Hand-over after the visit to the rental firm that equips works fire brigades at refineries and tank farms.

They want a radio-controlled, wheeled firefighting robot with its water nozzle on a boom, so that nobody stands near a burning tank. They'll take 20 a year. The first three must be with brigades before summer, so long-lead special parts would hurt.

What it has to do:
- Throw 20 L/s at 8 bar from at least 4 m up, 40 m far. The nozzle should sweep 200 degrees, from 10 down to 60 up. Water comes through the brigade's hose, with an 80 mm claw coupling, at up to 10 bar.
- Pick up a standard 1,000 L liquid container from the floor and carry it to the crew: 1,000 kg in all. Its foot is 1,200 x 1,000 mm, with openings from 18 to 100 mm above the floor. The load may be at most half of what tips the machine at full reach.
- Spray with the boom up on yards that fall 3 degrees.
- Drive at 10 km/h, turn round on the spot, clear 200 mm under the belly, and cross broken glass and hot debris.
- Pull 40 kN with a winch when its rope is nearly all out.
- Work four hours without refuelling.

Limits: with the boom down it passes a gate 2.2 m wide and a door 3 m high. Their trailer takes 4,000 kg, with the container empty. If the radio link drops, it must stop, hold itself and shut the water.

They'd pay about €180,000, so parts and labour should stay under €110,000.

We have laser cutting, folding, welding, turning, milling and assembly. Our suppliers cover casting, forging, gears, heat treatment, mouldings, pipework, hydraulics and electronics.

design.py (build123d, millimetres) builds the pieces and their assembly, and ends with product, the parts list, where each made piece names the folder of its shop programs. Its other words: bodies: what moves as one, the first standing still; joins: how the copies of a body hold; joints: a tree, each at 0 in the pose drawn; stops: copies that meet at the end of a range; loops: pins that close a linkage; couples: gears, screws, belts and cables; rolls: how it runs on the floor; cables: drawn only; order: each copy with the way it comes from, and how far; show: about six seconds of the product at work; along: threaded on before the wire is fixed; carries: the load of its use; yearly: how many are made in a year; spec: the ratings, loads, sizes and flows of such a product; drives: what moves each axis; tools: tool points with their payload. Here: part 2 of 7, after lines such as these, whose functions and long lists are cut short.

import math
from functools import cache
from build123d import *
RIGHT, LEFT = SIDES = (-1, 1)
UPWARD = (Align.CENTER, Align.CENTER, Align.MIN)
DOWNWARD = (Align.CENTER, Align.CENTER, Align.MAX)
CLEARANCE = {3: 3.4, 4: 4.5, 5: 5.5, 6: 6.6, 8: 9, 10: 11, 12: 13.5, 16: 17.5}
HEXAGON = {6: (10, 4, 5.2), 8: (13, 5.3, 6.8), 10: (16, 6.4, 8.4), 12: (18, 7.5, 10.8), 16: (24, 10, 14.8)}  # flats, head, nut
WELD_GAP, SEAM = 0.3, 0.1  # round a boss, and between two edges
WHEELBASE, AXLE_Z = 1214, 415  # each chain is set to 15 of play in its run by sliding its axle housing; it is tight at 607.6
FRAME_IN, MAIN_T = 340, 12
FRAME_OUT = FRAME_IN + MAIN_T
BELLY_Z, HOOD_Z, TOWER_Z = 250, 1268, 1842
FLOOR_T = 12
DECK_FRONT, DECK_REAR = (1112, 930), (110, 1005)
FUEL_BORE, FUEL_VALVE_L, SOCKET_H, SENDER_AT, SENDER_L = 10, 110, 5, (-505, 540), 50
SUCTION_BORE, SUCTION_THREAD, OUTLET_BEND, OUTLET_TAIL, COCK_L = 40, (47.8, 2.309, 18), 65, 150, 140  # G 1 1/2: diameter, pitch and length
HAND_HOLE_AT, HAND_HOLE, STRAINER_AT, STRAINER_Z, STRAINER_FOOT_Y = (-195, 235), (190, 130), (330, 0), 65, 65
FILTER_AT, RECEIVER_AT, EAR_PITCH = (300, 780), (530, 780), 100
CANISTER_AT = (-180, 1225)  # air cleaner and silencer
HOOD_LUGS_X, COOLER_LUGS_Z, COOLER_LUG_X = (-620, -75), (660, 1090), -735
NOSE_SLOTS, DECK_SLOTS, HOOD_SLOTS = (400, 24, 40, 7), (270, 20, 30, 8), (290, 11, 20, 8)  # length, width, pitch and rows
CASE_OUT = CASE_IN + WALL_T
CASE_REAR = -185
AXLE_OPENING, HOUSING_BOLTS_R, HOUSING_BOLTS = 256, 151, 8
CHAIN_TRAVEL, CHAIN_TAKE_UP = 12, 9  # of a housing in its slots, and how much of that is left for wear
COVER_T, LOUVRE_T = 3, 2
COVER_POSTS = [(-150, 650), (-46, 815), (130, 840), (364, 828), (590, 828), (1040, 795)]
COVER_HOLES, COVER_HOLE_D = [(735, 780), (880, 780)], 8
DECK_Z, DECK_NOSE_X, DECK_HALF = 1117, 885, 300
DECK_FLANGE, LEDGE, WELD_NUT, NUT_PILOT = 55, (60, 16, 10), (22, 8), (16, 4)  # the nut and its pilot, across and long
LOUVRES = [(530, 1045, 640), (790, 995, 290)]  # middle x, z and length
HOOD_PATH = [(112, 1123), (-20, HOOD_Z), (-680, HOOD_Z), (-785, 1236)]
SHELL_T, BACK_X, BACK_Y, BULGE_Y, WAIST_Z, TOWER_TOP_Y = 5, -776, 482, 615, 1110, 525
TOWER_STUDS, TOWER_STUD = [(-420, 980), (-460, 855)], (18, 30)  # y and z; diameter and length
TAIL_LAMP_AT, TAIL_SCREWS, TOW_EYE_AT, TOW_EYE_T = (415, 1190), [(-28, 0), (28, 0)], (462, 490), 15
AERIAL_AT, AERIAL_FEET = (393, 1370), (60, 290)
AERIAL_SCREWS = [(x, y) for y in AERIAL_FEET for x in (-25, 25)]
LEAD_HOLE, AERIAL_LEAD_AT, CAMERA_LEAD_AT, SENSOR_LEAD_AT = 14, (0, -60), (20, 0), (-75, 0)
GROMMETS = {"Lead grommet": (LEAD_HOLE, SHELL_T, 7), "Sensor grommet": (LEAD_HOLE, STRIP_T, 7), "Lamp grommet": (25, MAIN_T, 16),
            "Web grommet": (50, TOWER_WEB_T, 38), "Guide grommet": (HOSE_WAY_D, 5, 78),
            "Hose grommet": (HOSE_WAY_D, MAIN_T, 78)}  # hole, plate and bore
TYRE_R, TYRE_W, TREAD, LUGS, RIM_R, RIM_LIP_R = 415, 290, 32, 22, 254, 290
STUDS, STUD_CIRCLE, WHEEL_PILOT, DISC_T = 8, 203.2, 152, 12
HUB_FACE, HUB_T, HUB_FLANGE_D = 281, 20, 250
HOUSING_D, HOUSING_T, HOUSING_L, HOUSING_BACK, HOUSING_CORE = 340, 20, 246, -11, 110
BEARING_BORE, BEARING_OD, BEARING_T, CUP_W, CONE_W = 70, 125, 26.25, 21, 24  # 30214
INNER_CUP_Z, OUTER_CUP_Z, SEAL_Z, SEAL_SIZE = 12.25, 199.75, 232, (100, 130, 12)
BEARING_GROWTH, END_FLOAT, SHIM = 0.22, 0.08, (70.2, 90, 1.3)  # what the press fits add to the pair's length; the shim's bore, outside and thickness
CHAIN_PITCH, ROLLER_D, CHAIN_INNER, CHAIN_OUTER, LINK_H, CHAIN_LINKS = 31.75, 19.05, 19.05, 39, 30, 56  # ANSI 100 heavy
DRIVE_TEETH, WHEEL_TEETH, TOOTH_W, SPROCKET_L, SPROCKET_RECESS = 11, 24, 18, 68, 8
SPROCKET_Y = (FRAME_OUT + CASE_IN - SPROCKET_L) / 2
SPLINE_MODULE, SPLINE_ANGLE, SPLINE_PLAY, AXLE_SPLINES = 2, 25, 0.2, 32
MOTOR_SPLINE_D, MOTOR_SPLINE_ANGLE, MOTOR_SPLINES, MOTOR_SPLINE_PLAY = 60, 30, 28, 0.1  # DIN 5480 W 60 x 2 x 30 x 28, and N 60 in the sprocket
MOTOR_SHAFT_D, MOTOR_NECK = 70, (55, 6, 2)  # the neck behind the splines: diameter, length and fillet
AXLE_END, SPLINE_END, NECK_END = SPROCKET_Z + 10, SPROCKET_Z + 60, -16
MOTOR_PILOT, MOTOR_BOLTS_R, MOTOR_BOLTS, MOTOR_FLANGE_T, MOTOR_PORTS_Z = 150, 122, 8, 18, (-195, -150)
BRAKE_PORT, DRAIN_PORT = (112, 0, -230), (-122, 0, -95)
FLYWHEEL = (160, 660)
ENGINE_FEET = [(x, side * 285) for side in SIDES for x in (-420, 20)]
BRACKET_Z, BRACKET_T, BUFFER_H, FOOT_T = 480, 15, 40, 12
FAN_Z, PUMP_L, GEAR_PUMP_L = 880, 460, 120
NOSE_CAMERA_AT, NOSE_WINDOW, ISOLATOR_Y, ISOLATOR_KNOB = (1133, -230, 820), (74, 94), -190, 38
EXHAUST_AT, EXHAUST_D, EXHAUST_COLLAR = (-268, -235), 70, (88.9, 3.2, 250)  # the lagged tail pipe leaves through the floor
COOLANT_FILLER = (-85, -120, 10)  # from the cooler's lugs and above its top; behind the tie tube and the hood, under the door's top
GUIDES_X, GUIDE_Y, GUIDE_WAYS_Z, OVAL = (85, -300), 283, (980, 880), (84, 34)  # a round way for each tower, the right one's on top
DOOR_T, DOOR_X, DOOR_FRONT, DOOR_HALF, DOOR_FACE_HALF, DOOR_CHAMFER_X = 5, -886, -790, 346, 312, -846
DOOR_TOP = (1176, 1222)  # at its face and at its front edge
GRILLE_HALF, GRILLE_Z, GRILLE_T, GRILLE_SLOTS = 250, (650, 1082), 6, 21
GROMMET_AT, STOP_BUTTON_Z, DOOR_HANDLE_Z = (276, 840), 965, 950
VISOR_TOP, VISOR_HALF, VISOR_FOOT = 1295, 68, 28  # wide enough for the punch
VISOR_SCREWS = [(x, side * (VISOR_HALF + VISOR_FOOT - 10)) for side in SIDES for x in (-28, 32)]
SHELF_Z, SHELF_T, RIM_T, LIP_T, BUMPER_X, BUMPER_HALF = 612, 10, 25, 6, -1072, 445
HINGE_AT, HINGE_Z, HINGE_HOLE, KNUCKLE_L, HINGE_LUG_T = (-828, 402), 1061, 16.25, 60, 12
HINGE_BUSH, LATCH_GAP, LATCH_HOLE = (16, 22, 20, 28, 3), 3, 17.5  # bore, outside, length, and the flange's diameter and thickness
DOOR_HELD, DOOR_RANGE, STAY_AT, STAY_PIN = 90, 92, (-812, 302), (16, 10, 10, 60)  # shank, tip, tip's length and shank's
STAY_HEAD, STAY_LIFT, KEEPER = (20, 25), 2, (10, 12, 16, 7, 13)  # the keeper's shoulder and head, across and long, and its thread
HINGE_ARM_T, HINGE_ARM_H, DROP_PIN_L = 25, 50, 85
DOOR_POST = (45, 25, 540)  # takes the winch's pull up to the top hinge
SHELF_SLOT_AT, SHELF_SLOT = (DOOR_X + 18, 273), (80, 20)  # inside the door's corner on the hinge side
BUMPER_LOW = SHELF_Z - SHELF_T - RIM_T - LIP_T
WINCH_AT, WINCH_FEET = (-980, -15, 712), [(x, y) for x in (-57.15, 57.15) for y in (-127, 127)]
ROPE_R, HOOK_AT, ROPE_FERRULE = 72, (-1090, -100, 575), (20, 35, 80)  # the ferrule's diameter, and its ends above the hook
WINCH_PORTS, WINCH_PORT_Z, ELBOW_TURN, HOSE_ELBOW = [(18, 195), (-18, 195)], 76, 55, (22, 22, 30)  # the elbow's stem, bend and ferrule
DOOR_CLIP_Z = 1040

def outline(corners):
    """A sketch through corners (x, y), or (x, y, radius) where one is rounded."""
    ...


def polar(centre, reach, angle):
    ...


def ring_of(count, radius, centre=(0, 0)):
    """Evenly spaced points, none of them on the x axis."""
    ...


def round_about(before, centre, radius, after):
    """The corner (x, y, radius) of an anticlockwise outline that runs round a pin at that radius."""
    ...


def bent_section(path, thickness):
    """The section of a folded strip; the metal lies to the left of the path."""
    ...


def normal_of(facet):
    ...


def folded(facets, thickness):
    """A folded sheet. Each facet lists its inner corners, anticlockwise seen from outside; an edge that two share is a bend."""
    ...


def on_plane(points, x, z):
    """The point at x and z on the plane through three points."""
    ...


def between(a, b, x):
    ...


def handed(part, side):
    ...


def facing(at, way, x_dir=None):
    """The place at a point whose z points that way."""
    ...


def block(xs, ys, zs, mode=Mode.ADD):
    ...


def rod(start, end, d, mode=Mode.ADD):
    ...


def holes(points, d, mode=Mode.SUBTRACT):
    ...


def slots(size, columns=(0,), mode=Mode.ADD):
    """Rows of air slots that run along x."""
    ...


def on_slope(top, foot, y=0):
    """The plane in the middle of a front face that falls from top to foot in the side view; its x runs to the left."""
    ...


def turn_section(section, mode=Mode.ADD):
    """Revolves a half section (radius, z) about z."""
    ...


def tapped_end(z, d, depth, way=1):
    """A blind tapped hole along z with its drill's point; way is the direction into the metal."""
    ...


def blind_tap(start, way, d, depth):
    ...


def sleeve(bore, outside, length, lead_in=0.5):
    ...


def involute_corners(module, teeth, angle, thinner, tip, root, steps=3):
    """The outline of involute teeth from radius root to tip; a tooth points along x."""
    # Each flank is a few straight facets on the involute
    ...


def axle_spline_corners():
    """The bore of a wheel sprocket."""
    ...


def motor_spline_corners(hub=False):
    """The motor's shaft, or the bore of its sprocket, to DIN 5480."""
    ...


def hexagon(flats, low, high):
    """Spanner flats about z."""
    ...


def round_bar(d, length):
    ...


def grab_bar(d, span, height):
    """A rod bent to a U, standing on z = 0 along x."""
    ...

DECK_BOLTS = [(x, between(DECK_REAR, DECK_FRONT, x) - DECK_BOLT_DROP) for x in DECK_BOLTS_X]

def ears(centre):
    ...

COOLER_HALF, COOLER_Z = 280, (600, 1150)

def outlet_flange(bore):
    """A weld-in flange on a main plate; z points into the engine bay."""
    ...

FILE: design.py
def make_fuel_valve():
    """Screwed straight into the tank's outlet, and shut unless its coil has current. Its plunger is left out"""
    with BuildPart() as valve:
        rod((0, 0, -14), (0, 0, 0), 20)
        hexagon(30, 0, 14)
        rod((0, 0, 14), (0, 0, FUEL_VALVE_L - 30), 44)
        rod((0, 0, 0), (0, 0, FUEL_VALVE_L), FUEL_BORE + 3)
        rod((0, 0, 50), (34, 0, 50), 16)
        rod((0, 0, -14), (0, 0, FUEL_VALVE_L), FUEL_BORE, Mode.SUBTRACT)
    return valve.part


OUTLET_END = (OUTLET_BEND + OUTLET_TAIL, 0, OUTLET_BEND + SOCKET_H)


def make_oil_outlet():
    """An elbow that turns toward x, and ends in a thread."""
    with BuildSketch(Plane.XY.offset(SOCKET_H), mode=Mode.PRIVATE) as section:
        Circle(SUCTION_THREAD[0] / 2)
        Circle(SUCTION_BORE / 2, mode=Mode.SUBTRACT)
    with BuildPart() as outlet:
        outlet_flange(SUCTION_BORE)
        knee = Axis((OUTLET_BEND, 0, SOCKET_H), (0, 1, 0))
        revolve(section.sketch, knee, 90)
        extrude(section.sketch.rotate(knee, 90), OUTLET_TAIL)
    return outlet.part


def make_oil_cock():
    """A ball cock along z, with its stem toward x. It is drawn open and in one piece"""
    thread_d, _, thread_l = SUCTION_THREAD
    with BuildPart() as cock:
        hexagon(56, -thread_l, 4)
        turn_section([(0, 4), (30, 4), (38, 14), (38, 56), (30, 66), (24, 66), (24, COCK_L - thread_l), (0, COCK_L - thread_l)])
        rod((0, 0, 35), (62, 0, 35), 22)
        block((62, 66), (-11, 11), (22, 165))
        rod((0, 0, -thread_l), (0, 0, 0), thread_d, Mode.SUBTRACT)
        rod((0, 0, 0), (0, 0, COCK_L), SUCTION_BORE, Mode.SUBTRACT)
    return cock.part


def make_sender():
    """Screws in at z = 0; its probe stands in the tank."""
    with BuildPart() as sender:
        turn_section([(0, -45), (5, -45), (5, -MAIN_T), (10, -MAIN_T), (10, 0), (11, 0), (11, SENDER_L - 14), (7, SENDER_L - 14), (7, SENDER_L),
                      (0, SENDER_L)])
        hexagon(27, 0, 10)
    return sender.part


def make_tower_stud():
    return round_bar(*TOWER_STUD)


def make_tow_eye():
    with BuildPart() as eye:
        with BuildSketch(Plane.XZ):
            add(outline([(0, -55), (0, 55), round_about((0, 55), (-38, 0), 34, (0, -55))]))
            holes([(-38, 0)], 36)
        extrude(amount=TOW_EYE_T / 2, both=True)
    return eye.part


def make_hinge_lug():
    reach = BACK_X - SHELL_T - HINGE_AT[0]
    with BuildPart() as lug:
        with BuildSketch():
            add(outline([(reach, -34), (reach, 34), round_about((reach, 34), (0, 0), 25, (reach, -34))]))
            holes([(0, 0)], HINGE_HOLE)
        extrude(amount=HINGE_LUG_T)
    return lug.part


STAY_R = math.dist(STAY_AT, HINGE_AT)
STAY_ANGLE = math.degrees(math.atan2(STAY_AT[1] - HINGE_AT[1], STAY_AT[0] - HINGE_AT[0]))


def make_door_quadrant():
    """The lowest hinge lug. The stay pin's tip runs in its slot; at the end the shank drops into the hole and holds the door open."""
    reach, edge, held = BACK_X - SHELL_T - HINGE_AT[0], FRAME_OUT + 3 - HINGE_AT[1], STAY_ANGLE - DOOR_HELD
    end, rim = polar((0, 0), STAY_R, held), STAY_R + 24
    with BuildPart() as quadrant:
        with BuildSketch():
            add(outline([(reach, 34), (-25, 34, 20), (-rim, 10), (-rim, -rim), (reach - 8, -rim), (reach - 8, edge), (reach, edge)]))
            Circle(rim, mode=Mode.INTERSECT)
            holes([(0, 0)], HINGE_HOLE)
            SlotArc(CenterArc((0, 0), STAY_R, held, DOOR_HELD + 2, mode=Mode.PRIVATE), STAY_PIN[1] + 2, mode=Mode.SUBTRACT)
            holes([end], STAY_PIN[1] + 2 * STAY_R * math.radians(DOOR_RANGE - DOOR_HELD))
        extrude(amount=HINGE_LUG_T)
    return quadrant.part


# Covers

@cache
def make_side_cover(side=LEFT):
    rear, front, inset = (45, 900), (1070, 838), 22
    edges = [[(x, y, z + up) for x, z in (rear, front)] for y, up in ((CASE_OUT, 0), (CASE_OUT - inset, inset), (FRAME_OUT + 3, inset))]
    skirt = [(1262, 712), (1312, 595), (CASE_REAR, 595), (CASE_REAR, 820), (30, 880)]
    facets = [[*edges[0], *[(x, CASE_OUT, z) for x, z in skirt]], *[[a[0], b[0], b[1], a[1]] for a, b in zip(edges, edges[1:])]]
    with BuildPart() as cover:
        add(folded(facets, COVER_T))
        with BuildSketch(Plane.XZ.offset(-CASE_OUT)):
            holes(COVER_POSTS, CLEARANCE[10], Mode.ADD)
            holes(COVER_HOLES, COVER_HOLE_D, Mode.ADD)
        extrude(amount=-COVER_T, mode=Mode.SUBTRACT)
    return handed(cover.part, side)


DECK_IN = FRAME_IN - SEAM - NUT_PILOT[1]  # the nuts' pilots bear on the main plates, and the sheet clears them by a millimetre
DECK_SILL = [(x, DECK_IN, between(DECK_REAR, DECK_FRONT, x) + 5) for x in (DECK_REAR[0] + 5, DECK_FRONT[0] - 15)]
DECK_FLANK = [DECK_SILL[0], on_plane([*DECK_SILL, (DECK_NOSE_X, DECK_HALF, DECK_Z)], DECK_SILL[0][0], DECK_Z), (DECK_NOSE_X, DECK_HALF, DECK_Z),
              DECK_SILL[1]]


def opposite(points):
    return [(x, -y, z) for x, y, z in points][::-1]


def louvre_place(side, x, z):
    """On the outer face of the deck's flank, x along the louvre and y up."""
    out = normal_of(DECK_FLANK)
    at = Vector(on_plane(DECK_FLANK[:3], x, z)) + out * COVER_T
    way = Vector(out.X, side * out.Y, out.Z)
    return facing((at.X, side * at.Y, at.Z), way, Vector(0, 0, 1).cross(way))


def make_deck():
    flange = [*DECK_SILL, *[(x, y, z - DECK_FLANGE) for x, y, z in DECK_SILL[::-1]]]
    top = [*opposite(DECK_FLANK[1:3])[::-1], *DECK_FLANK[2:0:-1]]
    with BuildPart() as deck:
        add(folded([top, DECK_FLANK, flange, opposite(DECK_FLANK), opposite(flange)], COVER_T))
        for side in SIDES:
            for x, z, length in LOUVRES:
                with BuildSketch(louvre_place(side, x, z)):
                    SlotOverall(length - 30, 16)
                extrude(amount=-COVER_T, mode=Mode.SUBTRACT)
        with BuildSketch(Plane.XZ):
            holes(DECK_BOLTS, NUT_PILOT[0] + WELD_GAP, Mode.ADD)
        extrude(amount=FRAME_IN, both=True, mode=Mode.SUBTRACT)
    return deck.part


def make_deck_front():
    edge = [(x + SEAM, y - 2, z + SEAM) for x, y, z in DECK_FLANK[2:]]
    with BuildPart() as front:
        add(folded([[*opposite(edge)[::-1], *edge[::-1]]], COVER_T))
        with BuildSketch(on_slope(edge[0][::2], edge[1][::2])):
            slots(DECK_SLOTS, [side * (DECK_SLOTS[0] / 2 + 10) for side in SIDES])
        extrude(amount=COVER_T, mode=Mode.SUBTRACT)
    return front.part


def make_louvre(length):
    with BuildPart() as louvre:
        extrude(Plane.YZ * bent_section([(-10, 18), (14, 0), (32, 0)], LOUVRE_T), length / 2, both=True)
    return louvre.part


def make_long_louvre():
    return make_louvre(LOUVRES[0][2])


def make_short_louvre():
    return make_louvre(LOUVRES[1][2])


DECK_HANDLE, DOOR_HANDLE, STEP = (14, 320, 50), (12, 130, 45), (16, 300, 70)  # rod, span, height


def make_deck_handle():
    return grab_bar(*DECK_HANDLE)


def make_weld_nut():
    (d, height), (pilot_d, pilot_l) = WELD_NUT, NUT_PILOT
    with BuildPart() as nut:
        turn_section([(5, -pilot_l), (pilot_d / 2 - 0.5, -pilot_l), (pilot_d / 2, 0.5 - pilot_l), (pilot_d / 2, 0), (d / 2, 0), (d / 2, height),
                      (5, height)])
    return nut.part


HOOD_BOLTS = [(x, side * (FRAME_IN - 35)) for side in SIDES for x in HOOD_LUGS_X]


def make_hood():
    with BuildPart() as hood:
        extrude(Plane.XZ * bent_section(HOOD_PATH, COVER_T), FRAME_IN - 2, both=True)
        with BuildSketch(Plane.XY.offset(HOOD_Z)):
            holes(HOOD_BOLTS, CLEARANCE[10], Mode.ADD)
        with BuildSketch(on_slope(HOOD_PATH[1], HOOD_PATH[0])):
            slots(HOOD_SLOTS, [side * (HOOD_SLOTS[0] / 2 + 12) for side in SIDES])
        extrude(amount=-COVER_T, mode=Mode.SUBTRACT)
    return hood.part


# Rear door and bumper

DOOR_PLAN = [(DOOR_FRONT, DOOR_HALF), (DOOR_CHAMFER_X, DOOR_HALF), (DOOR_X, DOOR_FACE_HALF), (DOOR_X, -DOOR_FACE_HALF), (DOOR_CHAMFER_X, -DOOR_HALF),
             (DOOR_FRONT, -DOOR_HALF)]
DOOR_RIM = [(x, y, between((DOOR_X, DOOR_TOP[0]), (DOOR_FRONT, DOOR_TOP[1]), x)) for x, y in DOOR_PLAN]
DOOR_ROOF = facing(Vector((DOOR_X + DOOR_FRONT) / 2, 0, sum(DOOR_TOP) / 2), normal_of(DOOR_RIM), (DOOR_FRONT - DOOR_X, 0, DOOR_TOP[1] - DOOR_TOP[0]))


def door_corner(side, z):
    """On the outer face of the door's chamfer, x up."""
    way = Vector(DOOR_FACE_HALF - DOOR_HALF, side * (DOOR_CHAMFER_X - DOOR_X)).normalized()
    return facing(Vector((DOOR_X + DOOR_CHAMFER_X) / 2, side * (DOOR_HALF + DOOR_FACE_HALF) / 2, z) + way * DOOR_T, way, (0, 0, 1))


def make_door():
    facets = [[a, (*a[:2], SHELF_Z), (*b[:2], SHELF_Z), b] for a, b in zip(DOOR_RIM, DOOR_RIM[1:])]
    with BuildPart() as door:
        add(folded(facets, DOOR_T))
        with BuildSketch(Plane.YZ.offset(DOOR_X)):
            with Locations((0, sum(GRILLE_Z) / 2)):
                RectangleRounded(2 * GRILLE_HALF, GRILLE_Z[1] - GRILLE_Z[0], 4)
            with Locations(GROMMET_AT):
                SlotOverall(*OVAL, rotation=90)
        extrude(amount=-DOOR_T, mode=Mode.SUBTRACT)
        with Locations(door_corner(LEFT, STOP_BUTTON_Z)):
            Cylinder(22.5 / 2, DOOR_T, align=DOWNWARD, mode=Mode.SUBTRACT)
    return door.part


def make_grille():
    high, pitch = GRILLE_Z[1] - GRILLE_Z[0], 2 * GRILLE_HALF / GRILLE_SLOTS
    with BuildPart() as grille:
        with BuildSketch(Plane.YZ):
            Rectangle(2 * GRILLE_HALF + 8, high + 24)
            with GridLocations(pitch, high / 3, GRILLE_SLOTS, 3):
                Rectangle(pitch - 9, high / 3 - 8, mode=Mode.SUBTRACT)
        extrude(amount=GRILLE_T)
    return grille.part


def make_door_top():
    corners = [(DOOR_ROOF.inverse() * Pos(corner)).position for corner in DOOR_RIM]
    with BuildPart() as top:
        with BuildSketch():
            add(outline([(corner.X, corner.Y, *[DOOR_T + 2] * (0 < k < 5)) for k, corner in enumerate(corners)]))
            holes([CAMERA_LEAD_AT], LEAD_HOLE)
            holes(VISOR_SCREWS, 5)
        extrude(amount=-DOOR_T)
    return top.part


KNUCKLE = (HINGE_BUSH[1], 45, KNUCKLE_L, 0.5)


def bumper_sketch(inset=0):
    with BuildSketch(mode=Mode.PRIVATE) as shape:
        with BuildLine():
            edge = [(-870 + inset, BUMPER_HALF - inset), (DOOR_FRONT, BUMPER_HALF - inset), (DOOR_FRONT, inset - BUMPER_HALF),
                    (-870 + inset, inset - BUMPER_HALF)]
            Polyline(*edge)
            Line(edge[-1], (-1005 + inset, -320))
            ThreePointArc((-1005 + inset, -320), (BUMPER_X + inset, 0), (-1005 + inset, 320))
            Line((-1005 + inset, 320), edge[0])
        make_face()
        fillet(shape.vertices().filter_by_position(Axis.X, -1020, DOOR_FRONT - 1), 90 - inset)
        fillet(shape.vertices().group_by(Axis.X)[-1], 36 - inset)  # swings clear of the tower
        holes([HINGE_AT], KNUCKLE[1] + WELD_GAP)
        holes([(HINGE_AT[0], -HINGE_AT[1])], LATCH_HOLE)
        holes([STAY_AT], STAY_PIN[0] + 0.5)
    return shape.sketch


WINCH_BOLTS = [(WINCH_AT[0] + x, WINCH_AT[1] + y) for x, y in WINCH_FEET]


def make_bumper_shelf():
    """Its slot is welded full onto the rim before the door goes on, so that the winch's pull can't peel it off at the door's corner."""
    with BuildPart() as shelf:
        with BuildSketch():
            add(bumper_sketch())
            holes(WINCH_BOLTS, CLEARANCE[10])
            with Locations(SHELF_SLOT_AT):
                SlotOverall(*SHELF_SLOT, rotation=90, mode=Mode.SUBTRACT)
        extrude(amount=-SHELF_T)
    return shelf.part


def make_bumper_rim(thickness=RIM_T, inset=6):
    with BuildPart() as rim:
        with BuildSketch():
            add(bumper_sketch(inset))
            holes(WINCH_BOLTS, CLEARANCE[10])
        extrude(amount=-thickness)
    return rim.part


def make_bumper_lip():
    return make_bumper_rim(LIP_T, 0)


def make_hinge_knuckle():
    return sleeve(*KNUCKLE)


def make_hinge_bush():
    """Its flange stands on z = 0 and carries the door's weight."""
    bore, outside, length, flange_d, flange_t = HINGE_BUSH
    with BuildPart() as bush:
        turn_section([(bore / 2, flange_t), (flange_d / 2, flange_t), (flange_d / 2, 0), (outside / 2 + 0.02, 0),
                      (outside / 2 + 0.02, flange_t + 1 - length), (outside / 2 - 0.5, flange_t - length), (bore / 2, flange_t - length)])
    return bush.part


HINGE_GRIP = 2 * HINGE_LUG_T + 2 * HINGE_BUSH[4] + KNUCKLE_L + 1
HINGE_BOLT_L = HINGE_GRIP + 24


def make_hinge_bolt():
    """Its plain shank is drilled for grease, and the nut seats on the lug."""
    flats, head, _ = HEXAGON[16]
    with BuildPart() as bolt:
        with BuildSketch():
            RegularPolygon(flats / 2, 6, major_radius=False)
        extrude(amount=head)
        Cylinder(7.96, HINGE_GRIP - 4, align=DOWNWARD)
        rod((0, 0, 4 - HINGE_GRIP), (0, 0, -HINGE_BOLT_L), 16)
        with Locations((0, 0, head)):
            add(make_grease_nipple(8, 9))
    return bolt.part


HINGE_ARM_L = HINGE_AT[1] - KNUCKLE[1] / 2 - DOOR_HALF - DOOR_T


def make_hinge_arm():
    with BuildPart() as arm:
        Box(HINGE_ARM_T, HINGE_ARM_L, HINGE_ARM_H, align=(Align.CENTER, Align.MIN, Align.CENTER))
    return arm.part


POST_FOOT = (DOOR_FRONT - DOOR_POST[0] / 2, DOOR_HALF - DOOR_POST[1] / 2, SHELF_Z)
STAY_Z = BUMPER_LOW - HINGE_BUSH[4]
KEEPER_AT = (STAY_AT[0], DOOR_HALF - DOOR_POST[1], STAY_Z + STAY_PIN[3] + STAY_HEAD[1] + STAY_LIFT + KEEPER[2] / 2)
DOOR_CLIP_AT = (*KEEPER_AT[:2], DOOR_CLIP_Z)
POST_HOLES = [(tuple(Vector(at) - Vector(POST_FOOT)), (0, 1, 0), d, depth) for at, d, depth in ((KEEPER_AT, 8, KEEPER[4] + 2), (DOOR_CLIP_AT, 5, 10))]


def make_door_post():
    with BuildPart() as post:
        Box(*DOOR_POST, align=UPWARD)
        for hole in POST_HOLES:
            blind_tap(*hole)
    return post.part


def make_stay_keeper():
    """Stands over the stay pin, so that its tip can't be lifted out of the quadrant."""
    shoulder_d, shoulder_l, head_d, head_l, thread_l = KEEPER
    with BuildPart() as screw:
        rod((0, 0, -thread_l), (0, 0, 0), 8)
        rod((0, 0, 0), (0, 0, shoulder_l), shoulder_d)
        rod((0, 0, shoulder_l), (0, 0, shoulder_l + head_l), head_d)
        with BuildSketch(Plane.XY.offset(shoulder_l + head_l)):
            RegularPolygon(2.5, 6, major_radius=False)
        extrude(amount=-4, mode=Mode.SUBTRACT)
    return screw.part


def make_door_handle():
    return grab_bar(*DOOR_HANDLE)


def make_drop_pin():
    with BuildPart() as pin:
        turn_section([(0, -DROP_PIN_L), (5, -DROP_PIN_L), (8, 7 - DROP_PIN_L), (8, 0), (13, 0), (13, 14), (0, 14)])
        with Locations(Location((0, 0, 30), (0, 90, 0))):
            Torus(19, 3)
    return pin.part


STAY_TOP = STAY_PIN[3] + STAY_HEAD[1]
STAY_PIN_SECTION = [(0, -STAY_PIN[2]), (STAY_PIN[1] / 2 - 1, -STAY_PIN[2]), (STAY_PIN[1] / 2, 1 - STAY_PIN[2]), (STAY_PIN[1] / 2, 0),
                    (STAY_PIN[0] / 2, 0), (STAY_PIN[0] / 2, STAY_PIN[3]), (STAY_HEAD[0] / 2, STAY_PIN[3]), (STAY_HEAD[0] / 2, STAY_TOP - 1),
                    (STAY_HEAD[0] / 2 - 1, STAY_TOP), (0, STAY_TOP)]


def make_stay_pin():
    """Its shoulder rides on z = 0."""
    with BuildPart() as pin:
        turn_section(STAY_PIN_SECTION)
    return pin.part


def make_camera_visor():
    rear, front = [(x, VISOR_HALF, between((DOOR_X, DOOR_TOP[0]), (DOOR_FRONT, DOOR_TOP[1]), x)) for x in (-880, DOOR_FRONT - 3)]
    wall = [(-900, VISOR_HALF, VISOR_TOP), (DOOR_FRONT - 3, VISOR_HALF, VISOR_TOP), front, rear]
    foot = [rear, front, *[(x, y + VISOR_FOOT, z) for x, y, z in (front, rear)]]
    with BuildPart() as visor:
        add(folded([[*opposite(wall[:2])[::-1], *wall[1::-1]], wall, opposite(wall), foot, opposite(foot)], COVER_T))
        with BuildSketch(DOOR_ROOF):
            holes(VISOR_SCREWS, CLEARANCE[5], Mode.ADD)
        extrude(amount=COVER_T, mode=Mode.SUBTRACT)
        rod((-840, 0, VISOR_TOP), (-840, 0, VISOR_TOP + COVER_T), CLEARANCE[10], Mode.SUBTRACT)
    return visor.part


def make_camera():
    """Looks along x; a bolt goes into its foot at the origin."""
    with BuildPart() as camera:
        with BuildSketch(Plane.YZ.offset(-35)):
            with Locations((0, 42)):
                RectangleRounded(62, 56, 14)
        extrude(amount=75)
        Cylinder(14, 16, align=UPWARD)
        rod((40, 0, 42), (52, 0, 42), 40)
        rod((48, 0, 42), (52, 0, 42), 28, Mode.SUBTRACT)
        Cylinder(5, 20, align=UPWARD, mode=Mode.SUBTRACT)
    return camera.part


def make_grommet():
    with BuildPart() as grommet:
        for x, length, grow in ((0, -DOOR_T, 0), (-DOOR_T, -4, 14), (0, 2, 6)):
            with BuildSketch(Plane.YZ.offset(x)):
                SlotOverall(OVAL[0] + grow, OVAL[1] + grow, rotation=90)
                SlotOverall(74, 26, rotation=90, mode=Mode.SUBTRACT)
            extrude(amount=length)
    return grommet.part


def make_round_grommet(name):
    hole, plate, bore = GROMMETS[name]
    with BuildPart() as grommet:
        turn_section([(bore / 2, 2), (hole / 2 + 2.5, 2), (hole / 2 + 2.5, 0), (hole / 2, 0), (hole / 2, -plate), (hole / 2 + 1.5, -plate),
                      (hole / 2, -plate - 3), (bore / 2, -plate - 3)])
    return grommet.part


def make_stop_button():
    with BuildPart() as button:
        turn_section([(0, -16), (11, -16), (11, 0), (15, 0), (15, 8), (9, 8), (9, 16), (20, 16), (20, 26, 4), (0, 30)])
    return button.part


def make_stop_contacts():
    with BuildPart() as contacts:
        Cylinder(15, 14, align=DOWNWARD)
        block((-20, 20), (-12, 12), (-40, -14))
        Cylinder(11, 13, align=DOWNWARD, mode=Mode.SUBTRACT)
    return contacts.part


def make_winch_frame():
    low = SHELF_Z - WINCH_AT[2]
    with BuildPart() as winch:
        for side in SIDES:
            with BuildSketch(Plane.XZ.offset(-side * 127)):
                add(outline([(-72, low), (72, low), (84, 0, 40), (60, 92, 14), (-60, 92, 14), (-84, 0, 40)]))
            extrude(amount=16, both=True)
            rod((side * 46, -151, 78), (side * 46, 151, 78), 16)  # tie bars, with their bolts' heads
            rod((side * 56, 143, 0), (side * 56, 183, 0), 16)  # the motor's bolts
        rod((0, 143, 0), (0, 175, 0), 130)
        rod((0, 175, 0), (0, 285, 0), 100)  # orbit motor
        with Locations(facing((0, 285, 0), (0, 1, 0))), PolarLocations(35, 7):  # its end cover's screws
            Cylinder(7, 5, align=UPWARD)
        block((-35, 35), (175, 225), (30, WINCH_PORT_Z))
        for x, y in WINCH_PORTS:
            rod((x, y, WINCH_PORT_Z - 14), (x, y, WINCH_PORT_Z), 20, Mode.SUBTRACT)
        rod((0, -143, 0), (0, -205, 0), 156)  # planetary gear
        with Locations(facing((0, -205, 0), (0, -1, 0))):
            Cone(72, 58, 75, align=UPWARD)
            with PolarLocations(62, 12):  # ribs
                Box(16, 8, 66, align=UPWARD)
        rod((0, -240, 55), (0, -240, 92), 38)  # free-spool knob
        rod((0, -135, 0), (0, 135, 0), 50.2, Mode.SUBTRACT)
        for x, y in WINCH_FEET:
            rod((x, y, low), (x, y, low + 22), 10, Mode.SUBTRACT)
    return winch.part


ELBOW_MOUTH = (HOSE_ELBOW[1] + HOSE_ELBOW[2], 0, HOSE_ELBOW[0] + HOSE_ELBOW[1])


def make_hose_elbow():
    """Screws in at z = 0 and turns toward x, where its ferrule grips the hose."""
    stem, bend, _ = HOSE_ELBOW
    with BuildPart() as elbow:
        add(Pos(0, 0, stem) * make_elbow(90, bend, 14, 10))
        rod((0, 0, -12), (0, 0, 0), 20)
        hexagon(27, 0, 9)
        hexagon(22, 9, stem)
        rod((bend, 0, ELBOW_MOUTH[2]), ELBOW_MOUTH, 22)
        rod((0, 0, -12), (0, 0, stem), 10, Mode.SUBTRACT)
        rod((bend, 0, ELBOW_MOUTH[2]), ELBOW_MOUTH, 10, Mode.SUBTRACT)
    return elbow.part


def make_winch_drum():
    turns = [(ROPE_R + 4.5 - 3 * (k % 2), -100 + 5 * k) for k in range(41)]
    with BuildPart() as drum:
        turn_section([(0, -134), (25, -134), (25, -110), (82, -110), (82, -100), *turns, (82, 100), (82, 110), (25, 110), (25, 134), (0, 134)])
    return drum.part


def make_hook():
    with BuildPart() as hook:
        with BuildSketch(Plane.YZ):
            with Locations((0, -92)):
                Circle(42)
            add(outline([(-10, -25), (-40, -80), (-10, -70), (12, -25)]))
            with Locations((0, -18)):
                Circle(18)
            holes([(0, -18)], 18)
            holes([(3, -88)], 42)
            add(outline([(3, -88), (-4, -69), (22, -42), (48, -62)]), mode=Mode.SUBTRACT)
        extrude(amount=9, both=True)
        with BuildSketch(Plane.XZ):  # the rope's eye round its thimble, and its ferrule
            add(outline([(-24, -18, 17), (24, -18, 17), (6, ROPE_FERRULE[1] + 4), (-6, ROPE_FERRULE[1] + 4)]))
            add(outline([(-12, -9, 8), (12, -9, 8), (0, ROPE_FERRULE[1] - 8, 1)]), mode=Mode.SUBTRACT)
        extrude(amount=5, both=True)
        rod((0, 0, ROPE_FERRULE[1]), (0, 0, ROPE_FERRULE[2]), ROPE_FERRULE[0])
    return hook.part


# Lamps and aerial

def make_work_lamp():
    """Shines along x; its bracket is bolted at the origin, and z points away from the tower."""
    with BuildPart() as lamp:
        with BuildSketch(Plane.YZ.offset(5)):
            with Locations((0, 75)):
                RectangleRounded(60, 60, 18)
        with BuildSketch(Plane.YZ.offset(55)):
            with Locations((0, 75)):
                RectangleRounded(88, 92, 18)
        loft()
        block((-16, 40), (-18, 18), (0, 5))
        block((30, 40), (-18, 18), (5, 45))
        Cylinder(CLEARANCE[8] / 2, 5, align=UPWARD, mode=Mode.SUBTRACT)
    return lamp.part


def make_work_lens():
    with BuildPart() as lens:
        with BuildSketch(Plane.YZ.offset(55)):
            with Locations((0, 75)):
                RectangleRounded(74, 78, 14)
        extrude(amount=5)
    return lens.part


def make_tail_lamp(up=0):
    """The lamp's base, or with up = 1 and -1 its amber and its red glass."""
    with BuildPart() as lamp:
        with BuildSketch(Plane.XY.offset(12 * abs(up))):
            RectangleRounded(80, 100, 16)
            if up:
                with Locations((0, -up * 40 + 8)):
                    Rectangle(100, 80, mode=Mode.SUBTRACT)
            holes(TAIL_SCREWS, 13 if up else CLEARANCE[5])
        extrude(amount=14 if up else 12)
    return lamp.part


def make_aerial():
    """Its y runs up the whip; z = 0 lies on the tower's back."""
    with BuildPart() as aerial:
        for y, half in zip(AERIAL_FEET, (20, 10)):  # the foot, and the whip's stay
            block((-33, 33), (y - half, y + half), (0, 4))
            block((-8, 8), (y - half + 4, y + half - 4), (4, 30))
            rod((0, y - half + 3, 34), (0, y + half - 3, 34), 26)
        rod((0, -5, 34), (0, 125, 34), 32)
        rod((0, -25, 34), (0, AERIAL_FEET[1] + 25, 34), 17)
        rod((0, 150, 34), (0, 1275, 34), 13)
        with Locations(*AERIAL_SCREWS):
            Cylinder(CLEARANCE[5] / 2, 4, align=UPWARD, mode=Mode.SUBTRACT)
    return aerial.part


# Wheel drive

def make_tyre():
    half, base = TYRE_W / 2, TYRE_R - TREAD
    wall = [(RIM_R, half - 22), (RIM_LIP_R, half - 22), (RIM_LIP_R, half - 2), (base - 20, half - 2)]
    bar = [(-30, half + 5), (-30, 92), (22, 32), (18, -14), (62, -14), (74, 40), (32, 104), (32, half + 5)]
    bars = [Solid.extrude((Plane.YZ.offset(base - 25) * outline([(y, way * z) for y, z in bar])).face(), (70, 0, 0)).rotate(Axis.Z,
            (2 * k + (way > 0)) * 180 / LUGS) for k in range(LUGS) for way in SIDES]
    with BuildPart() as tyre:
        add(bars)
        turn_section([(base - 45, half), (TYRE_R - 16, half), (TYRE_R - 7, half - 9), (TYRE_R, 60), (TYRE_R, -60), (TYRE_R - 7, 9 - half),
                      (TYRE_R - 16, -half), (base - 45, -half)], Mode.INTERSECT)
        turn_section([*wall, (base, half - 20), (base, 20 - half), *[(r, -z) for r, z in wall[::-1]]])
        with Locations((0, 0, half), (0, 0, -half)), PolarLocations(RIM_LIP_R + 26, LUGS):
            Cylinder(9, 60, mode=Mode.SUBTRACT)
    return tyre.part


def make_rim():
    half = TYRE_W / 2
    lip = [(RIM_R - 8, half - 28), (RIM_R, half - 12), (RIM_LIP_R - 12, half - 12), (RIM_LIP_R - 6, half - 2), (RIM_LIP_R, half - 2),
           (RIM_LIP_R, half - 22), (RIM_R, half - 22)]
    with BuildPart() as rim:
        turn_section([*lip, *[(r, -z) for r, z in lip[::-1]], (RIM_R - 8, 0), (WHEEL_PILOT / 2 + 0.2, 0), (WHEEL_PILOT / 2 + 0.2, DISC_T),
                      (RIM_R - 22, DISC_T), (RIM_R - 8, DISC_T + 14)])
        with Locations(*ring_of(STUDS, STUD_CIRCLE / 2)):
            Cylinder(CLEARANCE[16] / 2, DISC_T, align=UPWARD, mode=Mode.SUBTRACT)
    return rim.part


def make_wheel_stud():
    with BuildPart() as stud:
        Cylinder(8, 52, align=UPWARD)
        chamfer(stud.edges().filter_by(GeomType.CIRCLE).sort_by(Axis.Z)[-1], 1.5)
    return stud.part


HUB_SECTION = [(SEAL_SIZE[0] / 2 + 0.1, HUB_FACE - HUB_T), (HUB_FLANGE_D / 2, HUB_FACE - HUB_T), (HUB_FLANGE_D / 2, HUB_FACE),
               (WHEEL_PILOT / 2, HUB_FACE), (WHEEL_PILOT / 2, HUB_FACE + 17),
               (WHEEL_PILOT / 2 - 1, HUB_FACE + 18), (66, HUB_FACE + 18), (66, HUB_FACE - 4), (SEAL_SIZE[0] / 2 + 0.1, HUB_FACE - 4)]


def make_hub():
    with BuildPart() as hub:
        turn_section(HUB_SECTION)
        with Locations((0, 0, HUB_FACE)), Locations(*ring_of(STUDS, STUD_CIRCLE / 2)):
            Cylinder(8, HUB_T, align=DOWNWARD, mode=Mode.SUBTRACT)
    return hub.part


SPLINE_TIP = SPLINE_MODULE * (AXLE_SPLINES / 2 + 1)
SPLINE_ROOT = SPLINE_TIP - 2.25 * SPLINE_MODULE
AXLE_SEAT, COLLAR_Z, AXLE_THREAD = BEARING_BORE / 2 + 0.01, OUTER_CUP_Z + BEARING_T, (16, 34)
NECK_R, NECK_FILLET = SPLINE_ROOT - 0.25, 3

AXLE_RELIEF = [(AXLE_SEAT, INNER_CUP_Z + 4), (BEARING_BORE / 2 - 0.5, INNER_CUP_Z + 7), (BEARING_BORE / 2 - 0.5, OUTER_CUP_Z - 5),
               (AXLE_SEAT, OUTER_CUP_Z - 2)]  # the outer cone slides over it
AXLE_SECTION = [(0, AXLE_END), (SPLINE_TIP - 1, AXLE_END), (SPLINE_TIP, AXLE_END + 1), (SPLINE_TIP, SPLINE_END), (NECK_R, SPLINE_END, NECK_FILLET),
                (NECK_R, NECK_END, NECK_FILLET), (AXLE_SEAT - 1, NECK_END), (AXLE_SEAT, NECK_END + 1), *AXLE_RELIEF,
                (AXLE_SEAT, COLLAR_Z), (SEAL_SIZE[0] / 2 - 8, COLLAR_Z), (SEAL_SIZE[0] / 2 - 8, COLLAR_Z + 2),
                (SEAL_SIZE[0] / 2 - 1, COLLAR_Z + 2), (SEAL_SIZE[0] / 2, COLLAR_Z + 4), (SEAL_SIZE[0] / 2, HUB_FACE - 4), (0, HUB_FACE - 4)]


def make_axle():
    with BuildPart() as axle:
        turn_section(AXLE_SECTION)
        with BuildSketch(Plane.XY.offset(AXLE_END)):
            Circle(SPLINE_TIP + 2)
            add(outline(involute_corners(SPLINE_MODULE, AXLE_SPLINES, SPLINE_ANGLE, 0, SPLINE_TIP + 0.1, SPLINE_ROOT)), mode=Mode.SUBTRACT)
        extrude(amount=SPLINE_END + NECK_FILLET - AXLE_END, mode=Mode.SUBTRACT)
        tapped_end(AXLE_END, *AXLE_THREAD)
    return axle.part


HOUSING_SPIGOT = (AXLE_OPENING - CHAIN_TRAVEL) / 2
HOUSING_OUTSIDE = [(HOUSING_SPIGOT - 1, HOUSING_BACK), (HOUSING_SPIGOT, HOUSING_BACK + 1), (HOUSING_SPIGOT, 0), (HOUSING_D / 2, 0),
                   (HOUSING_D / 2, HOUSING_T), (128, HOUSING_T), (128, HOUSING_T + 3), (84, HOUSING_T + 6, 20),
                   (78, HOUSING_L)]
HOUSING_RECESS = [(74, HOUSING_BACK), (78, 4, 5), (107, 2, 5), (111, HOUSING_BACK)]
CUP_SEAT = (BEARING_OD - 0.07) / 2  # P7
HOUSING_INSIDE = [(SEAL_SIZE[1] / 2 + 1, HOUSING_L), (SEAL_SIZE[1] / 2, HOUSING_L - 1), (SEAL_SIZE[1] / 2, SEAL_Z), (CUP_SEAT + 1, SEAL_Z),
                  (CUP_SEAT, SEAL_Z - 1), (CUP_SEAT, OUTER_CUP_Z), (HOUSING_CORE / 2, OUTER_CUP_Z),
                  (HOUSING_CORE / 2, INNER_CUP_Z), (CUP_SEAT, INNER_CUP_Z), (CUP_SEAT, HOUSING_BACK + 1), (CUP_SEAT + 1, HOUSING_BACK)]


def make_axle_housing():
    with BuildPart() as housing:
        turn_section(HOUSING_OUTSIDE + HOUSING_INSIDE + HOUSING_RECESS)
        with BuildSketch():
            with Locations(*ring_of(HOUSING_BOLTS, HOUSING_BOLTS_R)):
                SlotCenterToCenter(CHAIN_TRAVEL, CLEARANCE[12])
        extrude(amount=HOUSING_T, mode=Mode.SUBTRACT)
    return housing.part


def make_bearing_cup():
    with BuildPart() as cup:
        turn_section([(51.6, 0), (BEARING_OD / 2 - 1.5, 0), (BEARING_OD / 2, 1.5), (BEARING_OD / 2, CUP_W), (57.6, CUP_W)])
    return cup.part


def make_bearing_cone():  # the rollers and cage are one ring
    bore = BEARING_BORE / 2
    with BuildPart() as cone:
        turn_section([(bore, BEARING_T - CONE_W), (42, BEARING_T - CONE_W), (42, 5), (52.3, 2.6), (57.1, 19.4), (47, 22), (47, BEARING_T),
                      (bore + 2, BEARING_T), (bore, BEARING_T - 2)])
    return cone.part


def make_axle_seal():
    shaft, bore, width = SEAL_SIZE
    with BuildPart() as seal:
        turn_section([(bore / 2, 0), (bore / 2, width), (shaft / 2 + 1, width), (shaft / 2 + 1, 6), (shaft / 2, 4), (shaft / 2 + 3, 1),
                      (shaft / 2 + 4, width - 3), (bore / 2 - 3, width - 3), (bore / 2 - 3, 0)])
    return seal.part


INNER_CONE_Z = INNER_CUP_Z - BEARING_GROWTH - END_FLOAT  # the rings are drawn in their sizes before pressing
AXLE_SPACER = (BEARING_BORE + 0.3, 83, INNER_CONE_Z - BEARING_T - SPLINE_END, 0.5)
SHIM_Z = INNER_CONE_Z - BEARING_T + CONE_W
DISTANCE_Z, DISTANCE_D, DISTANCE_WALL = SHIM_Z + SHIM[2], 80, 4.5
DISTANCE_L = round(OUTER_CUP_Z + BEARING_T - CONE_W - DISTANCE_Z, 2)


def make_axle_shim():
    """Chosen for each axle: its float is read on a dial with a thick trial shim and the bolt tight, and the shim is thinned to leave 0.03 to 0.13."""
    return sleeve(*SHIM, 0)


def make_distance_tube():
    """The axle bolt clamps the cones against it and the shim, so that its pull passes by the rollers."""
    return sleeve(DISTANCE_D - 2 * DISTANCE_WALL, DISTANCE_D, DISTANCE_L, 0)


def make_axle_spacer():
    return sleeve(*AXLE_SPACER)


def make_end_washer(d=83, bolt=16):
    with BuildPart() as washer:
        with BuildSketch():
            Circle(d / 2)
            holes([(0, 0)], CLEARANCE[bolt])
        extrude(amount=SPROCKET_RECESS)
    return washer.part


def make_motor_washer():
    return make_end_washer(74, 12)


def pitch_radius(teeth):
    return CHAIN_PITCH / 2 / math.sin(math.pi / teeth)


def sprocket_gap(teeth):
    """Points on one side of the ISO 606 tooth gap that lies along x: at the tip, on the flank, where the roller's seat begins, and at the root."""
    radius, seat = pitch_radius(teeth), ROLLER_D / 2 + 0.15
    tip, step, flank = radius + 0.3 * ROLLER_D, 360 / teeth, CHAIN_PITCH - seat
    roller, neighbour = [Vector(polar((0, 0), radius, angle)) for angle in (0, step)]
    heel = roller + (neighbour - roller).normalized() * seat
    toe = Vector(polar((0, 0), tip, step - math.degrees(math.acos((radius ** 2 + tip ** 2 - flank ** 2) / (2 * radius * tip)))))
    return toe, neighbour + ((heel + toe) / 2 - neighbour).normalized() * flank, heel, Vector(radius - seat, 0)


def sprocket_sketch(teeth):
    toe, waist, heel, root = sprocket_gap(teeth)
    tip, step = toe.length, 360 / teeth
    other = [Vector(point.X, -point.Y) for point in (toe, waist, heel)]
    arcs = [other, (other[2], root, heel), (heel, waist, toe), (toe, Vector(polar((0, 0), tip, step / 2)), other[0].rotate(Axis.Z, step))]
    with BuildSketch(mode=Mode.PRIVATE) as shape:
        with BuildLine():
            for k in range(teeth):
                for arc in arcs:
                    ThreePointArc(*[point.rotate(Axis.Z, step * k) for point in arc])
        make_face()
    return shape.sketch


WHEEL_SPROCKET_HUB, DRIVE_SPROCKET_HUB, SPROCKET_POCKET, SPLINE_LEAD_IN = 104, 77, 84, MOTOR_SPLINE_D / 2 + 0.5


def make_wheel_sprocket():
    with BuildPart() as sprocket:
        extrude(sprocket_sketch(WHEEL_TEETH), TOOTH_W)
        Cylinder(WHEEL_SPROCKET_HUB / 2, SPROCKET_L, align=UPWARD)
        with Locations((0, 0, 0), (0, 0, SPROCKET_L)):
            Cylinder(SPROCKET_POCKET / 2, 2 * SPROCKET_RECESS, mode=Mode.SUBTRACT)
        extrude(outline(axle_spline_corners()), SPROCKET_L, mode=Mode.SUBTRACT)
    return sprocket.part


def make_drive_sprocket():
    with BuildPart() as sprocket:
        for z, turn in ((0, 0), (SPROCKET_L - TOOTH_W, 180)):  # the rows stand half a tooth apart
            extrude(Pos(0, 0, z) * Rot(0, 0, turn) * sprocket_sketch(DRIVE_TEETH), TOOTH_W)
        Cylinder(DRIVE_SPROCKET_HUB / 2, SPROCKET_L, align=UPWARD)
        extrude(outline(motor_spline_corners(hub=True)), SPROCKET_L, mode=Mode.SUBTRACT)
        turn_section([(0, 0), (SPLINE_LEAD_IN, 0), (SPLINE_LEAD_IN - 3, 3), (0, 3)], Mode.SUBTRACT)
    return sprocket.part


def make_chain():
    """The closed chain round the drive sprocket at the origin and a wheel sprocket along x."""
    # Its links are one solid, drawn taut
    large = [polar((WHEELBASE / 2, 0), pitch_radius(WHEEL_TEETH), k * 360 / WHEEL_TEETH) for k in range(-6, 7)]
    small = [polar((0, 0), pitch_radius(DRIVE_TEETH), 180 + k * 360 / DRIVE_TEETH) for k in range(-3, 4)]
    free = (CHAIN_LINKS - len(large) - len(small)) // 2 + 1
    run = lambda a, b: [(a[0] + (b[0] - a[0]) * k / free, a[1] + (b[1] - a[1]) * k / free) for k in range(1, free)]
    pins = large + run(large[-1], small[0]) + small + run(small[-1], large[0])
    with BuildSketch(mode=Mode.PRIVATE) as plates:
        for a, b in zip(pins, pins[1:] + pins[:1]):
            with Locations(Location(((a[0] + b[0]) / 2, (a[1] + b[1]) / 2), math.degrees(math.atan2(b[1] - a[1], b[0] - a[0])))):
                Rectangle(CHAIN_PITCH, 0.72 * LINK_H)
        holes(pins, LINK_H, Mode.ADD)
    with BuildPart() as chain:
        with Locations(*pins):
            Cylinder(ROLLER_D / 2, CHAIN_OUTER + 5)
        for z in (-CHAIN_OUTER / 2, CHAIN_INNER / 2):
            extrude(Plane.XY.offset(z) * plates.sketch, (CHAIN_OUTER - CHAIN_INNER) / 2)
    return chain.part


def make_drive_motor():
    """Radial-piston motor with a spring-applied disc brake; its ports face -x on both sides of the machine."""
    bore = MOTOR_SHAFT_D / 2 + 0.1
    with BuildPart() as motor:
        turn_section([(bore, 11), (MOTOR_PILOT / 2, 11), (MOTOR_PILOT / 2, 0), (138, 0), (138, -MOTOR_FLANGE_T), (85, -MOTOR_FLANGE_T), (92, -60),
                      (104, -64), (104, -125), (88, -130), (84, -195), (92, -198),
                      (92, -258, 6), (40, -264), (0, -264), (0, -121), (bore, -121)])
        block((-112, -60), (-24, 24), (MOTOR_PORTS_Z[0] - 22, MOTOR_PORTS_Z[1] + 22))
        for z in MOTOR_PORTS_Z:
            rod((-112, 0, z), (-134, 0, z), 34)
        for x, y, z in (BRAKE_PORT, DRAIN_PORT):
            rod((x / 2, y, z), (x, y, z), 18)
        with Locations(*ring_of(MOTOR_BOLTS, MOTOR_BOLTS_R)):
            Cylinder(CLEARANCE[12] / 2, MOTOR_FLANGE_T, align=DOWNWARD, mode=Mode.SUBTRACT)
    return motor.part


MOTOR_SHOULDER = SPROCKET_Y - FRAME_IN


def make_drive_shaft():
    """With a whole side's pull on the outer chain, 59 from the shoulder, its neck bends with 130 MPa, and 185 at the relief pressure."""
    end, (neck_d, neck_l, neck_fillet) = MOTOR_SHOULDER + SPROCKET_L - 1, MOTOR_NECK
    with BuildPart() as shaft:
        turn_section([(0, -120), (MOTOR_SHAFT_D / 2, -120), (MOTOR_SHAFT_D / 2, MOTOR_SHOULDER), (neck_d / 2, MOTOR_SHOULDER, neck_fillet),
                      (neck_d / 2, end), (0, end)])
        extrude(Plane.XY.offset(MOTOR_SHOULDER + neck_l) * outline(motor_spline_corners()), end - MOTOR_SHOULDER - neck_l)
        rod((0, 0, end - 26), (0, 0, end), 12, Mode.SUBTRACT)
    return shaft.part


# Engine bay

FOOT_Z = BRACKET_Z + BUFFER_H
PUMP_BOLTS_Y, GEAR_PUMP_BOLTS_Y = (-90.5, 90.5), (-53.2, 53.2)  # SAE C and SAE A, two bolts each
ENGINE_SENDERS = [(-200, 195, -70), (-135, 155, 285), (-55, 190, 110)]  # oil pressure, coolant temperature and speed
PUMP_PILOT, GEAR_PUMP_PILOT, PUMP_PORT_Y, PUMP_PORT_Z = 127, 82.55, 100, 36


def make_engine():
    """Four-cylinder diesel; the origin is the middle of its SAE 4 housing's pump face."""
    foot, fan = FOOT_Z - FLYWHEEL[1], FAN_Z - FLYWHEEL[1]
    with BuildPart() as engine:
        with BuildSketch(Plane.YZ.offset(-100)):  # sump, crankcase, block and head
            add(outline([(-95, -270, 20), (95, -270, 20), (110, -110), (160, -110), (160, 40), (112, 130), (112, 330), (122, 330), (122, 420),
                         (-122, 420), (-122, 330), (-112, 330), (-112, 130), (-160, 40), (-160, -110), (-110, -110)]))
        extrude(amount=-590)
        with BuildSketch(Plane.XY.offset(420)):  # valve cover
            with Locations((-400, 0)):
                RectangleRounded(540, 170, 40)
        extrude(amount=70, taper=10)
        rod((-560, 0, 490), (-560, 0, 512), 60)
        rod((-100, 0, 0), (-14, 0, 0), 400)
        rod((-14, 0, 0), (0, 0, 0), 330)
        for y, d in ((165, 70), (-165, 60)):  # inlet and exhaust manifolds
            rod((-630, y, 360), (-170, y, 360), d)
            for k in range(4):
                rod((-580 + 120 * k, 0, 360), (-580 + 120 * k, y, 360), 46)
        block((-600, -380), (110, 200), (110, 230))  # injection pump and its lines
        for k in range(4):
            rod((-570 + 50 * k, 140, 230), (-570 + 50 * k, 135, 335), 8)
        rod((-330, 195, 30), (-100, 195, 30), 100)  # starter
        rod((-720, -175, 170), (-560, -175, 170), 135)  # alternator
        rod((-330, -150, 60), (-330, -245, 60), 90)  # oil filter
        for x, y, z in ENGINE_SENDERS:
            rod((x, 100, z), (x, y, z), 22)
        for y, z, d in ((0, 0, 150), (0, fan, 130), (-175, 170, 70)):  # pulleys
            rod((-690, y, z), (-745, y, z), d)
        rod((-745, 0, fan), (-812, 0, fan), 110)
        with Locations(*[facing((-795, 0, fan), (1, 0, 0)) * Rot(0, 0, k * 360 / 7) * Pos(128, 0) * Rot(25, 0, 0) for k in range(7)]):
            Box(160, 70, 4)  # fan blades, fast to the engine
        for x, y in ENGINE_FEET:
            x -= FLYWHEEL[0]
            block((x - 35, x + 35), (y * 0.5, y + math.copysign(30, y)), (foot, foot + FOOT_T))
            block((x - 35, x + 35), (y * 0.5, y * 0.62), (foot, -60))
            rod((x, y, foot), (x, y, foot + FOOT_T), CLEARANCE[12], Mode.SUBTRACT)
        rod((-13, 0, 0), (0, 0, 0), PUMP_PILOT + 0.1, Mode.SUBTRACT)
        for y in PUMP_BOLTS_Y:
            rod((-28, y, 0), (0, y, 0), 16, Mode.SUBTRACT)
    return engine.part


def make_engine_mount():
    with BuildPart() as mount:
        Cylinder(37.5, BUFFER_H, align=UPWARD)
        rod((0, 0, -BRACKET_T), (0, 0, BUFFER_H + 28), 12)
    return mount.part


PUMP_SECTIONS_X, CHARGE_INLET, GEAR_PUMP_INLET, CHARGE_SENDER = (130, 340), (240, 0, -105), (70, 0, -85), (320, 115, 36)


def make_tandem_pump():
    with BuildPart() as pump:
        with BuildSketch(Plane.YZ):
            SlotOverall(214, 146)
            holes([(y, 0) for y in PUMP_BOLTS_Y], CLEARANCE[16])
        extrude(amount=20)
        rod((-12, 0, 0), (PUMP_L, 0, 0), PUMP_PILOT)
        for x in PUMP_SECTIONS_X:
            with BuildSketch(Plane.YZ.offset(x - 85)):
                RectangleRounded(150, 176, 35)
            extrude(amount=190)
            block((x - 50, x + 50), (-45, 45), (88, 135))  # servo valve with its two coils
            rod((x, -105, 112), (x, 105, 112), 42)
        for x, side in zip(PUMP_SECTIONS_X, SIDES):
            for z in (-PUMP_PORT_Z, PUMP_PORT_Z):
                rod((x + 40, 0, z), (x + 40, side * PUMP_PORT_Y, z), 34)
            rod((x, side * 20, -60), (x, side * 20, -100), 22)  # takes a motor's leak oil into the case
        rod((CHARGE_INLET[0], 0, 0), CHARGE_INLET, 38)
        rod((PUMP_SECTIONS_X[1] - 40, 0, PUMP_PORT_Z), (PUMP_SECTIONS_X[1] - 40, -PUMP_PORT_Y, PUMP_PORT_Z), 28)  # charge pump's outlet
        rod((PUMP_SECTIONS_X[0] + 40, 0, PUMP_PORT_Z), (PUMP_SECTIONS_X[0] + 40, PUMP_PORT_Y, PUMP_PORT_Z), 24)  # case drain
        rod((CHARGE_SENDER[0], 0, CHARGE_SENDER[2]), CHARGE_SENDER, 22)
        block((PUMP_L - 20, PUMP_L), (-68, 68), (-45, 45))
        rod((PUMP_L - 7, 0, 0), (PUMP_L, 0, 0), GEAR_PUMP_PILOT + 0.1, Mode.SUBTRACT)
        for y in GEAR_PUMP_BOLTS_Y:
            rod((PUMP_L - 19, y, 0), (PUMP_L, y, 0), 10, Mode.SUBTRACT)
    return pump.part


def make_gear_pump():
    with BuildPart() as pump:
        with BuildSketch(Plane.YZ):
            SlotOverall(132, 96)
            holes([(y, 0) for y in GEAR_PUMP_BOLTS_Y], CLEARANCE[10])
        extrude(amount=14)
        with BuildSketch(Plane.YZ):
            RectangleRounded(84, 124, 30)
        extrude(amount=GEAR_PUMP_L)
        rod((-6, 0, 0), (0, 0, 0), GEAR_PUMP_PILOT)
        rod((80, -56, 30), (80, 0, 30), 36)
        rod((GEAR_PUMP_INLET[0], 0, 0), GEAR_PUMP_INLET, 56)
    return pump.part


FILLER_MOUTH, FILLER_NECK_D, FILLER_BEND, CAP_GRIP = (*COOLANT_FILLER[:2], COOLER_Z[1] - FAN_Z + COOLANT_FILLER[2]), 44, 30, 8


def make_cooler():
    """Radiator and oil cooler side by side; x = 0 is the face that bears on the lugs. The filler neck comes back out of the top tank."""
    (low, high), (neck_x, neck_y, mouth) = [z - FAN_Z for z in COOLER_Z], FILLER_MOUTH
    neck_z = mouth - FILLER_BEND - 10
    with BuildPart() as cooler:
        block((-30, 50), (-COOLER_HALF, COOLER_HALF), (low, high))
        with Locations(*[(-30, y, (low + high) / 2) for y in range(-255, 256, 30)]):
            Box(12, 16, high - low - 110, mode=Mode.SUBTRACT)
        block((50, 70), (-250, 250), (-245, 245))  # shroud
        rod((70, 0, 0), (115, 0, 0), 456)
        rod((55, 0, 0), (115, 0, 0), 446, Mode.SUBTRACT)
        rod((-30, neck_y, neck_z), (neck_x + FILLER_BEND, neck_y, neck_z), FILLER_NECK_D)
        add(facing((neck_x + FILLER_BEND, neck_y, neck_z), (-1, 0, 0), (0, 0, 1)) * make_elbow(90, FILLER_BEND, FILLER_NECK_D, FILLER_NECK_D - 4))
        add(Pos(neck_x, neck_y, mouth - 10) * sleeve(FILLER_NECK_D - 4, FILLER_NECK_D, 10, 0))
        rod((0, neck_y, neck_z), (neck_x + FILLER_BEND, neck_y, neck_z), FILLER_NECK_D - 4, Mode.SUBTRACT)
        for y, z in ((-262, 240), (-262, -250), (262, 240), (262, -250)):
            rod((50, y, z), (85, y, z), 32)
        for side in SIDES:
            for z in COOLER_LUGS_Z:
                block((-5, 0), (side * COOLER_HALF, side * 325), (z - FAN_Z - 22, z - FAN_Z + 22))
                rod((-5, side * (FRAME_IN - 35), z - FAN_Z), (0, side * (FRAME_IN - 35), z - FAN_Z), CLEARANCE[10], Mode.SUBTRACT)
    return cooler.part


def make_radiator_cap():
    with BuildPart() as cap:
        turn_section([(0, 0), (FILLER_NECK_D / 2, 0), (FILLER_NECK_D / 2, -CAP_GRIP), (27, -CAP_GRIP), (27, 10, 3), (0, 10)])
        block((-6, 6), (-36, 36), (2, 7))
    return cap.part


def wall_foot(thickness=5):
    """The foot of a unit that two M8 bolts hold on a plate; z points into the machine."""
    with BuildPart() as foot:
        with BuildSketch():
            SlotOverall(EAR_PITCH + 30, 30)
            holes(ears((0, 0)), CLEARANCE[8])
        extrude(amount=thickness)
    return foot.part


SILENCER_OUTLET = (EXHAUST_AT[0] - CANISTER_AT[0], 200, FRAME_IN + EXHAUST_AT[1])


def make_canister(d, drop, outlet_below=False):
    """Air cleaner or silencer, hanging below its foot; drop is -1 or 1, the way of y that points down."""
    with BuildPart() as canister:
        add(wall_foot())
        block((-25, 25), (0, drop * 100), (0, 45))
        rod((-130, drop * 105, 105), (170, drop * 105, 105), d)
        rod((0 if outlet_below else -165, drop * 105, 105), (200, drop * 105, 105), 56)
        if outlet_below:
            rod((SILENCER_OUTLET[0], 105, 105), SILENCER_OUTLET, 56)
    return canister.part


def make_filter():
    with BuildPart() as unit:
        add(wall_foot())
        block((-34, 34), (-20, 20), (0, 95))
        rod((-55, 0, 60), (55, 0, 60), 32)
        rod((0, -20, 60), (0, -170, 60), 96)
    return unit.part


STRAINER_HALF, STRAINER_BRANCH = 110, (70, 0, STRAINER_Z + 60)


def make_strainer():
    """Stands on the floor, along x. Its bowl screws off toward -y, and the charge pump draws from the branch on top."""
    with BuildPart() as strainer:
        add(Pos(0, STRAINER_FOOT_Y, 0) * wall_foot())
        block((-25, 25), (0, STRAINER_FOOT_Y), (0, 30))
        block((-50, 50), (-30, 40), (18, STRAINER_Z + 48))
        rod((-STRAINER_HALF, 0, STRAINER_Z), (STRAINER_HALF, 0, STRAINER_Z), 48)
        rod((STRAINER_BRANCH[0], 0, STRAINER_Z), STRAINER_BRANCH, 26)
        rod((0, -30, STRAINER_Z), (0, -170, STRAINER_Z), 92)
        rod((0, -170, STRAINER_Z), (0, -185, STRAINER_Z), 30)
    return strainer.part


def make_isolator():
    with BuildPart() as isolator:
        add(wall_foot())
        Cylinder(34, 50, align=UPWARD)
        Cylinder(ISOLATOR_KNOB / 2, FLOOR_T, align=DOWNWARD)
        block((-18, 18), (-5, 5), (-FLOOR_T - 16, -FLOOR_T))
        for x in (-16, 16):
            rod((x, -20, 25), (x, -48, 25), 10)
    return isolator.part


def make_receiver():
    with BuildPart() as receiver:
        add(wall_foot())
        block((-36, 36), (-60, 60), (0, 48))
        for x in (-22, 0, 22):  # aerial; supply, stop contacts and video; CAN
            rod((x, -60, 26), (x, -76, 26), 16)
    return receiver.part


VALVE_SECTIONS_Y, TWIN_PORTS = (-80, 0, 80), 16  # tilt, lift and winch; the first two have a port for each side's cylinder
BRAKE_VALVE_PORTS = [(-35, -122, 140), (-35, 122, 140), (35, -122, 140)]  # to each brake, and from the charge pump
